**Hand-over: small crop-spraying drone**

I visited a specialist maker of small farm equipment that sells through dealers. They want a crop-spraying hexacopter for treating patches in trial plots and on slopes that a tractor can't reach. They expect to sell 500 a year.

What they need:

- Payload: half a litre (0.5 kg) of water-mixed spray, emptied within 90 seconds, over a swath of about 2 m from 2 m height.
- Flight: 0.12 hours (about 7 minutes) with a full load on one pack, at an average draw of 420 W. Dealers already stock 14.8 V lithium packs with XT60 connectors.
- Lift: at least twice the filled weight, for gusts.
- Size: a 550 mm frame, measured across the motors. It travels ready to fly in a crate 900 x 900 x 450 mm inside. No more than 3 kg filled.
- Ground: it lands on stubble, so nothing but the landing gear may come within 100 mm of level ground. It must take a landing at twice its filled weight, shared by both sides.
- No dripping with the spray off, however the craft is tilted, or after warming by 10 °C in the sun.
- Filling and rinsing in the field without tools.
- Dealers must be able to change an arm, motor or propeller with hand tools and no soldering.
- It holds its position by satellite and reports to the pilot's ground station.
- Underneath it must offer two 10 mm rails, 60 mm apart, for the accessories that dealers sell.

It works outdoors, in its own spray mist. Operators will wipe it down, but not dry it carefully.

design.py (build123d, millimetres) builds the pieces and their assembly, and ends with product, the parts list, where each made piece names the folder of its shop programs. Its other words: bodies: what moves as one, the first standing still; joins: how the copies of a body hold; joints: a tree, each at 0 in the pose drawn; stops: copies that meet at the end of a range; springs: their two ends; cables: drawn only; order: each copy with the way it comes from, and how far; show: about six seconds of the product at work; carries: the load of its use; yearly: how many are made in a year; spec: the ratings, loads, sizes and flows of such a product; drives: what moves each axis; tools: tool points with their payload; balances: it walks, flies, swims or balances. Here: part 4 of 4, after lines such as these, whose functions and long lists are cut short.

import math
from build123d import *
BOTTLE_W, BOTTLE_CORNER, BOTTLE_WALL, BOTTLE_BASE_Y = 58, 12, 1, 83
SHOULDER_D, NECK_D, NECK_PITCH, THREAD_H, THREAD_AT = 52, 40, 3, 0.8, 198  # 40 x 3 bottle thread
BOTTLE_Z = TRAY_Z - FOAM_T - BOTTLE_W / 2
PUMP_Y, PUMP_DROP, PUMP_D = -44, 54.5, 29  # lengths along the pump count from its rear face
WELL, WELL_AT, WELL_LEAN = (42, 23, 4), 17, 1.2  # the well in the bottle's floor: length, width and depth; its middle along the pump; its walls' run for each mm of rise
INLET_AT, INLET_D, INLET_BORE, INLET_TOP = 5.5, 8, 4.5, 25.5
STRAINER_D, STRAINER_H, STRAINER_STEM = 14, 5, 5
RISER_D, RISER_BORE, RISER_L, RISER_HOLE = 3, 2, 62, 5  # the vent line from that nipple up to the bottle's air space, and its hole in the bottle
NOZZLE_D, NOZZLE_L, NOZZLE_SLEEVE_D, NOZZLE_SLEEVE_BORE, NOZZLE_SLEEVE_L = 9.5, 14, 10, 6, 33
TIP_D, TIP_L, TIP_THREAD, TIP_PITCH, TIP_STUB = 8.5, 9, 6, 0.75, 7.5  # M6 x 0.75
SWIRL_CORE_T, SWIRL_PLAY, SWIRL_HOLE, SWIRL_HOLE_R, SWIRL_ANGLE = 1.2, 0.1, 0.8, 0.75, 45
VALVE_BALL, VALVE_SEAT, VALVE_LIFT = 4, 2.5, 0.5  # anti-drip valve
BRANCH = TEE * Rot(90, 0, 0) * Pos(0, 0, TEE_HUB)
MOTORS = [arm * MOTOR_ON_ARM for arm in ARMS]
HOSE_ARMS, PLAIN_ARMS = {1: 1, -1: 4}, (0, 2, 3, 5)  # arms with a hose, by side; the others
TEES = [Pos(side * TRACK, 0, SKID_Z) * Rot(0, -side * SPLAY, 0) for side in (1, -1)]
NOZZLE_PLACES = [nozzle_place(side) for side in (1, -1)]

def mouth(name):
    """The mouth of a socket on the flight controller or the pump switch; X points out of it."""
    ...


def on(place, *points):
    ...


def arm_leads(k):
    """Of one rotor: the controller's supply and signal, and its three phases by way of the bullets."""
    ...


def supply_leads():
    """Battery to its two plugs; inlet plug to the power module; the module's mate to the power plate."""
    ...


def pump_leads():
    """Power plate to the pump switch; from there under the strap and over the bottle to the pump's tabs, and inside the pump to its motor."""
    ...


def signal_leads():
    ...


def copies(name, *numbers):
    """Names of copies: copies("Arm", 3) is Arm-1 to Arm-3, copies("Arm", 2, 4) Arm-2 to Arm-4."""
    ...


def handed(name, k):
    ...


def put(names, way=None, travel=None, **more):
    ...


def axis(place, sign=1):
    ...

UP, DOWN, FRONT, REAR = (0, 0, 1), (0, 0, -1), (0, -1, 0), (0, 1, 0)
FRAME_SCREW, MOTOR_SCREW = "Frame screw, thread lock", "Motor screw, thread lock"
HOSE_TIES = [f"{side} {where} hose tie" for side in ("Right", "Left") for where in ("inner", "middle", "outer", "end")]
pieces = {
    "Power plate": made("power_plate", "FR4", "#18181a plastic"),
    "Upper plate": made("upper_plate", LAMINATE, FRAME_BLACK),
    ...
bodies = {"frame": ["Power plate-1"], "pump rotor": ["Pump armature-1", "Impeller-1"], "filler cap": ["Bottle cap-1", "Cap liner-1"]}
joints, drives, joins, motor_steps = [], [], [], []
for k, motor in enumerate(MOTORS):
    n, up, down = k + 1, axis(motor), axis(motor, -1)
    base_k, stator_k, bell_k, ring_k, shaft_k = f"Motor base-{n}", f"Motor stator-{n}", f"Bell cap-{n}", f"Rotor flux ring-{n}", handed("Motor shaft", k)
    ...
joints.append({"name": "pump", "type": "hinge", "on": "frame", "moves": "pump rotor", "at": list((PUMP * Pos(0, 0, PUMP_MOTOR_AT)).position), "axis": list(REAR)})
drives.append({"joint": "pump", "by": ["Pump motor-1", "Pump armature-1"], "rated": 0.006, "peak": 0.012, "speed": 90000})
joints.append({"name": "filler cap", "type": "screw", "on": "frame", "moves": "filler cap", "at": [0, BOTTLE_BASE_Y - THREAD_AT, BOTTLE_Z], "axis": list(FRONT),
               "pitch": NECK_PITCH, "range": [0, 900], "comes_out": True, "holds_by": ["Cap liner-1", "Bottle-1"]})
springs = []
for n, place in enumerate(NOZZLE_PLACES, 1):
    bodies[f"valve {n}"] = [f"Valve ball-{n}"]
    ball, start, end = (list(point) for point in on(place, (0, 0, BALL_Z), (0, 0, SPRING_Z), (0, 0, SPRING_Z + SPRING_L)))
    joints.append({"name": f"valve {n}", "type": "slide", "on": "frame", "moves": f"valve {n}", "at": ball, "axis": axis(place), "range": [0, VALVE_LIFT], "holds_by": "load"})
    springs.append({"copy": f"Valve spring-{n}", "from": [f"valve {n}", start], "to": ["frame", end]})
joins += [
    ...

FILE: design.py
    # pads and what stands on them are stuck with adhesive film, the mast with epoxy, the saddle and the arming button with sealant
    *[[a, b, "glue"] for a, b in (
        ("Tray pad-1", "Tray-1"), ("Damping pad-1", "Power plate-1"), ("Controller case-1", "Damping pad-1"), ("Foam pad-1", "Power plate-1"),
        ("Receiver-1", "Foam pad-1"), ("Foam pad-2", "Power plate-1"), ("Power module-1", "Foam pad-2"), ("Foam pad-3", "Shelf-1"), ("Pump switch-1", "Foam pad-3"),
        ("Battery pad-1", "Upper plate-1"), ("Mast-1", "Mast foot-1"), ("Mast-1", "Mast seat-1"), ("Puck tape-1", "Mast seat-1"), ("Puck base-1", "Puck tape-1"),
        ("Barometer foam-1", "Controller lid-1"), ("Light pipe-1", "Controller lid-1"), ("Foam pad-4", "Power plate-1"), ("USB socket-1", "Foam pad-4"), ("Arming button-1", "Upper plate-1"), ("Mast pin-1", "Mast foot-1"), ("Mast pin-2", "Mast seat-1"),
        ("Satellite receiver-1", "Puck base-1"), ("Pump saddle-1", "Pump housing-1"), ("Pump saddle-1", "Bottle-1"))],
    ["Puck lid-1", "Puck base-1", "glue"],  # solvent cement on its lip
    ["Pump cover-1", "Pump housing-1", "weld"], ["Pump end cap-1", "Pump housing-1", "weld"],  # by ultrasound
    ["Pump saddle-1", "Bottle-1", "snap"], ["Pump cover-1", "Pump saddle-1", "snap"], ["Strainer-1", "Pump cover-1", "press"], ["Bleed riser-1", "Pump saddle-1", "press"],
    *[[f"Pump tab-{n}", "Pump end cap-1", "press"] for n in (1, 2)],
    # plugs and receptacles hold by their sprung contacts, and the small plugs latch in sockets that come with the boards
    ["Module plug-1", "Power module-1", "solder"], ["Plate plug-1", "Module plug-1", "press"],
    ["Battery strap-1", "Battery-1", "tie"],  # and through two slots round the upper plate
    ["Bottle strap-1", "Bottle-1", "tie"], ["Bottle strap-1", "Tray-1", "tie"],
    ["Radio tie-1", "Telemetry radio-1", "tie"], ["Radio tie-1", "Leg-1", "tie"], ["Pump tie-1", "Pump housing-1", "tie"],
    ["Antenna tie-1", "Rail-2", "tie"], ["Left end hose tie-1", "Hose spacer-1", "tie"],
    ["Cap liner-1", "Bottle cap-1", "press"], ["Vent valve-1", "Bottle-1", "snap"], ["Puck grommet-1", "Puck base-1", "snap"], ["Shaft seal-1", "Pump housing-1", "press"], ["Impeller-1", "Pump armature-1", "press"],
    ["Red receptacle-1", "Pump tab-1", "press"], ["Black receptacle-1", "Pump tab-2", "press"],
    ["Feed hose-1", "Pump housing-1", "press"], ["Feed hose-1", "Coupling plug-1", "press"], ["Link hose-1", "Coupling socket-1", "press"],
    *[[hose, "Hose tee-1", "press"] for hose in ("Link hose-1", "Right spray hose-1", "Left spray hose-1")],
    *[[f"Hose clamp-{n}", hose, "crimp"] for n, hose in enumerate(("Feed hose-1", "Feed hose-1", "Right spray hose-1", "Left spray hose-1", "Link hose-1", "Link hose-1"), 1)],
    # the barb swells the hose by 0.6, which wedges it in the sleeve
    *[[f"{name}-{n}", f"{side} spray hose-1", "press"] for n, side in ((1, "Right"), (2, "Left")) for name in ("Nozzle body", "Nozzle sleeve")],
]
arm_ties = [(k, f"Controller tie-{i + 1}", [f"Lead tie-{i + 1}"], []) for i, k in enumerate(PLAIN_ARMS)]
arm_ties += [(HOSE_ARMS[side], f"{name} inner hose tie-1", [f"{name} middle hose tie-1", f"{name} outer hose tie-1"], [f"{name} spray hose-1"])
             for side, name in ((1, "Right"), (-1, "Left"))]
joins += [[f"{name} end hose tie-1", held, "tie"] for side, name in ((1, "Right"), (-1, "Left")) for held in (f"Arm-{HOSE_ARMS[side] + 1}", f"{name} spray hose-1")]
for k, inner_tie, outer_ties, hose in arm_ties:
    joins += [[inner_tie, name, "tie"] for name in (f"Arm-{k + 1}", f"Speed controller-{k + 1}", *hose)]
    joins += [[tie, name, "tie"] for tie in outer_ties for name in (f"Arm-{k + 1}", *copies("Bullet connector", 3 * k + 1, 3 * k + 3), *hose)]

order = [
    put("Power plate-1"),
    put(copies("Speed controller", 6), UP, 20),  # their leads and all others are soldered to the bare plate, and the joints sealed with silicone
    *[step for n in (1, 2) for step in ({"group": f"bracket {n}", "steps": [put(f"Leg bracket-{n}"), put(copies("Insert", 33 + 4 * n, 36 + 4 * n), UP, 10)]},
                                        put(f"@bracket {n}", DOWN, 20))],
    put(copies(FRAME_SCREW, 37, 44), UP, 12),
    *[step for n in range(1, 5) for step in ({"group": f"hanger {n}", "steps": [put(f"Rail hanger-{n}"), put(f"Grommet-{n}", FRONT, 10)]}, put(f"@hanger {n}", DOWN, 20))],
    put(copies("Tapping screw", 8), UP, 12),
    {"group": "lid", "steps": [put("Controller lid-1"), put("Barometer foam-1", DOWN, 10), put("Light pipe-1", UP, 10)]},
    {"group": "controller", "steps": [put("Controller case-1"), put("Flight controller-1", UP, 10), put("@lid", UP, 10), put(copies("Tapping screw", 17, 20), DOWN, 12)]},
    put(["Damping pad-1", "Foam pad-1", "Foam pad-2", "Foam pad-4"], UP, 10), put("@controller", UP, 15), put(["Receiver-1", "USB socket-1"], UP, 15), put("USB plug-1", FRONT, 8),
    {"group": "power module", "steps": [put("Power module-1"), put("Module plug-1", FRONT, 10)]}, put("@power module", UP, 15), put("Plate plug-1", FRONT, 15),
    put("Plug boot-1", FRONT, 10),
    *motor_steps,
    *[step for k in range(6) for step in (
        {"group": f"arm {k + 1}", "steps": [put(f"Arm-{k + 1}"), put([f"Insert-{2 * k + n}" for n in (1, 2, 13, 14)], UP, 10),
                                            put(copies("Insert", 2 * k + 25, 2 * k + 26), DOWN, 10),
                                            put(f"@motor {k + 1}", axis(MOTORS[k]), 15), put(copies(MOTOR_SCREW, 4 * k + 1, 4 * k + 4), axis(MOTORS[k], -1), 15)]},
        put(f"@arm {k + 1}", UP, 30))],
    put(copies(FRAME_SCREW, 25, 36), DOWN, 12),
    *[put([f"Bullet connector-{3 * k + n}" for k in range(6)], DOWN, 20) for n in (1, 2, 3)],
    put(copies("Controller tie", 4) + copies("Lead tie", 4), in_place="tied"),
    *[put(plug, Plane(mouth(name)).x_dir, 6) for plug, name in zip(
        [*copies("Throttle plug", 7), "Receiver plug-1", "Radio plug-1", *copies("Sensor plug", 2), "Throttle plug-9"],
        ("M1", "M2", "M3", "M4", "M5", "M6", "PUMP", "RC", "RADIO", "GNSS", "POWER", "ARM"))],
    {"group": "upper plate", "steps": [put("Upper plate-1"), put("Mast foot-1", UP, 10), put(copies(FRAME_SCREW, 45, 47), DOWN, 12), put("Battery pad-1", UP, 10),
                                         put("Arming button-1", UP, 15)]},
    put("@upper plate", UP, 30), put(copies(FRAME_SCREW, 24), UP, 12),
    {"group": "tee", "steps": [put("Hose tee-1"), put("Link hose-1", axis(BRANCH), 20), put(["Coupling socket-1", "Coupling plug-1"], axis(BRANCH), 20)]}, put("@tee", DOWN, 40),
    {"group": "tray", "steps": [put("Tray-1"), put(copies("Tray bracket", 2), UP, 10), put(copies("Tapping screw", 9, 12), DOWN, 12), put("Tray pad-1", DOWN, 10)]},
    put("@tray", DOWN, 40), put(copies("Rail", 2), FRONT, 250),
    {"group": "shelf", "steps": [put("Shelf-1"), put(copies("Rail hanger", 5, 6), UP, 10), put(copies("Tapping screw", 13, 16), DOWN, 12),
                                 put(copies("Grommet", 5, 6), REAR, 10), put("Foam pad-3", UP, 10), put("Pump switch-1", UP, 10),
                                 put("Switch hood-1", UP, 15), put(copies("Tapping screw", 21, 22), DOWN, 12), put("Pump plug-2", FRONT, 12)]},
    put("@shelf", REAR, 70), put(["Throttle plug-8", "Pump plug-1"], REAR, 8),
    put(copies("Antenna", 2), REAR, 20), put("Antenna tie-1", in_place="tied"),
    *[step for n, tee in enumerate(TEES, 1) for step in (
        {"group": f"skid {n}", "steps": [put(f"Skid tee-{n}"), put(f"Skid-{n}", FRONT, 150), *[
            put(f"{name}-{2 * n - 1 + end + later}", (FRONT, REAR)[end], 115)
            for end in (0, 1) for name, later in (("Sleeve ring", 0), ("Skid sleeve", 0), ("Sleeve ring", 4), ("Skid cap", 0))]]},
        put(f"Leg-{n}", axis(tee, -1), 25), put(f"Leg bolt-{n}", FRONT, 35), put(f"Lock nut-{n}", REAR, 10), put(f"@skid {n}", axis(tee, -1), 30),
        put(f"Pinch screw-{n}", Plane(tee).x_dir * -1, 20), put(f"Lock nut-{n + 2}", Plane(tee).x_dir, 10))],
    {"group": "pump motor", "steps": [put(["Pump motor-1", "Pump armature-1"])]},
    {"group": "end cap", "steps": [put("Pump end cap-1"), put(copies("Pump tab", 2), REAR, 12)]},
    {"group": "pump", "steps": [put("Pump housing-1"), put("Shaft seal-1", FRONT, 45), put("@pump motor", FRONT, 50), put("Impeller-1", REAR, 15),
                                put("Pump cover-1", REAR, 10), put("Motor cushion-1", FRONT, 12), put("@end cap", FRONT, 20), put(["Red receptacle-1", "Black receptacle-1"], FRONT, 12)]},
    {"group": "cap", "steps": [put("Bottle cap-1"), put("Cap liner-1", REAR, 18)]},
    {"group": "tank", "steps": [put("Bottle-1"), put("Vent valve-1", UP, 10), put("Pump saddle-1", DOWN, 10), put("Bleed riser-1", DOWN, RISER_L + 10), put("@pump", DOWN, 20),
                                put("Strainer-1", path=[[0, 0, PUMP_DROP - INLET_TOP], [(STRAINER_D + RISER_D) / 2 + 1, 0, 0], [0, -100, 0]]),
                                put("@cap", FRONT, 18, lead=NECK_PITCH, at=[0, 0, BOTTLE_Z])]},
    put("@tank", DOWN, 30), put(["Bottle strap-1", "Pump tie-1", "Pump lead tie-1"], in_place="tied"),
    put("Feed hose-1", in_place="threaded"),  # hoses are bent into place and pushed onto their barbs
    put(["Right spray hose-1", "Left spray hose-1"], in_place="threaded"),
    put(copies("Hose clamp", 6), in_place="opened"), put("Hose spacer-1", FRONT, 25), put([f"{name}-1" for name in HOSE_TIES], in_place="tied"),
    *[step for n, place in enumerate(NOZZLE_PLACES, 1) for step in (
        {"group": f"tip {n}", "steps": [put(f"Nozzle tip-{n}"), *[put(f"{name}-{n}", axis(place, -1), 16) for name in ("Swirl core", "Valve spring", "Nozzle seal")]]},
        *[put(name, axis(place), 40) for name in (f"Nozzle sleeve-{n}", f"Nozzle body-{n}", f"Valve ball-{n}", f"@tip {n}")])],
    put("Mast-1", UP, 15), put("Mast seat-1", UP, 15), put(copies("Mast pin", 2), REAR, 6), put("Puck tape-1", UP, 10),
    {"group": "puck", "steps": [put("Puck base-1"), put("Puck grommet-1", UP, 6), put("Satellite receiver-1", UP, 10), put("Puck lid-1", UP, 15)]}, put("@puck", UP, 15),
    put("Telemetry radio-1", FRONT, 20), put("Radio tie-1", in_place="tied"), put("Inlet plug-1", FRONT, 20),
    put("Battery-1", UP, 50), put(["Battery plug-1", "Balance plug-1"], UP, 20), put("Battery strap-1", in_place="tied"),
    put([*copies("Lead sleeve", 4), "Lead label-1"], in_place="threaded"),
    *[step for k in range(6) for step in (  # each comes from its mould with its nut, is trimmed to balance, and is spun on by hand
        {"group": f"propeller {k + 1}", "steps": [put(handed("Dome nut", k)), put(handed("Propeller", k), axis(MOTORS[k], -1), 15)]},
        put(f"@propeller {k + 1}", axis(MOTORS[k]), 20))],
]

product = {
    "name": "Agricultural spraying hexacopter drone",
    "yearly": 500,
    "pieces": pieces,
    "bodies": bodies,
    "joins": joins,
    "joints": joints,
    "stops": [{"joint": f"valve {n}", "at": at, "between": [f"Valve ball-{n}", f"{stop}-{n}"]} for n in (1, 2) for at, stop in ((0, "Nozzle body"), (VALVE_LIFT, "Nozzle tip"))],
    "springs": springs,
    "drives": drives,
    "tools": [{"on": "Bottle-1", "at": [0, 0, BOTTLE_Z - BOTTLE_W / 2], "payload_kg": 0.5}],
    "balances": True,
    # Supply rails
    #   14.8 V, 28 A in hover, 100 A at peak: battery -> battery plug | inlet plug -> power module -> module plug | plate plug -> power plate, in 12 AWG.
    #     The peak lasts seconds, within the plugs' burst rating. No fuse lies before the rotors, since it would drop the craft.
    #     Battery plug and inlet plug are the main switch, and are drawn pulled; the pilot's stop is on the transmitter and cuts all seven drives.
    #     The arming button (ARM) keeps all seven off after plugging in and after each landing, until it is pressed and let go. It is read only on the ground.
    #     The pack has no protection board of its own, which could cut the rotors in the air. It is charged off the craft, each cell watched through the balance plug;
    #     in flight the controller reads voltage and current from the power module and lands at 3.3 V a cell.
    #   5 V, 3 A: power module -> flight controller (POWER) -> receiver (RC), satellite receiver and compass (GNSS), telemetry radio (RADIO).
    #     The receiver's two antennas hang under the frame, behind the copper plate's rim. Set-up and firmware go through the USB socket at the rim.
    #   3.3 V, 0.2 A: the flight controller's own regulator, for its processor, gyroscopes and barometer.
    # Drives
    #   Rotors 1 to 6, 16.5 A at peak: pads on the power plate, 16 AWG -> 30 A speed controller -> three bullets -> winding. Throttle from M1 to M6.
    #     They commutate on back-EMF, and coast rather than brake, which would undo the propellers.
    #   Pump, 1.5 A, 3 A at peak: 4 A fuse in a holder on the power plate -> auxiliary pads, 22 AWG -> pump switch (IN, OUT; 5 A plugs) -> receptacles -> tabs -> motor's lugs.
    #     Pulse width from PUMP, with a soft start; the controller sets it to 12 V over the pack's voltage.
    # Spray
    #   Bottle -> strainer, 0.18 mm -> impeller, 1.1 bar -> feed hose -> coupling -> tee -> anti-drip valves, 0.2 bar -> two swirl nozzles, 0.23 litres a minute each.
    #   Chamber's crown -> bleed, 1 mm -> riser -> the bottle's air space: the pump floods through it while the valves are shut, and what returns stirs the tank.
    #   To fill or rinse it, the bottle comes off with its pump: open the strap, part the coupling, stand it before the nose. The plug OUT is pulled only for repair.
    "cables": [*[cable for k in range(6) for cable in arm_leads(k)], *supply_leads(), *pump_leads(), *signal_leads()],
    "order": order,
    "show": [
        {"move": {f"rotor {n}": 360 for n in range(1, 7)}, "seconds": 1.5},
        {"move": {**{f"rotor {n}": 2520 for n in range(1, 7)}, "pump": 2160, "valve 1": VALVE_LIFT, "valve 2": VALVE_LIFT}, "seconds": 3, "steady": True},
        {"move": {**{f"rotor {n}": 2880 for n in range(1, 7)}, "pump": 2520, "valve 1": 0, "valve 2": 0}, "seconds": 1.5}],
    "carries": [{"on": ["Bottle-1"], "newtons": 5}],
    "spec": {
        "grams": 2100,
        "volts": 14.8, "watts": 420, "run_hours": 0.12, "use": "outdoor",
        "loads": [{"on": f"Motor base-{k + 1}", "newtons": 10.7, "way": axis(motor)} for k, motor in enumerate(MOTORS)],
        "flows": [{"of": "water", "bar": 1.2, "in": [0, PUMP_Y - INLET_AT, BOTTLE_Z - BOTTLE_W / 2 - WELL[2] + 1], "out": list(on(place, (0, 0, NOZZLE_L + TIP_L - 2))[0]),
                   "open": {f"valve {n}": VALVE_LIFT}, "shut": {f"valve {n}": 0}, "bore": SWIRL_HOLE} for n, place in enumerate(NOZZLE_PLACES, 1)],
    },
}
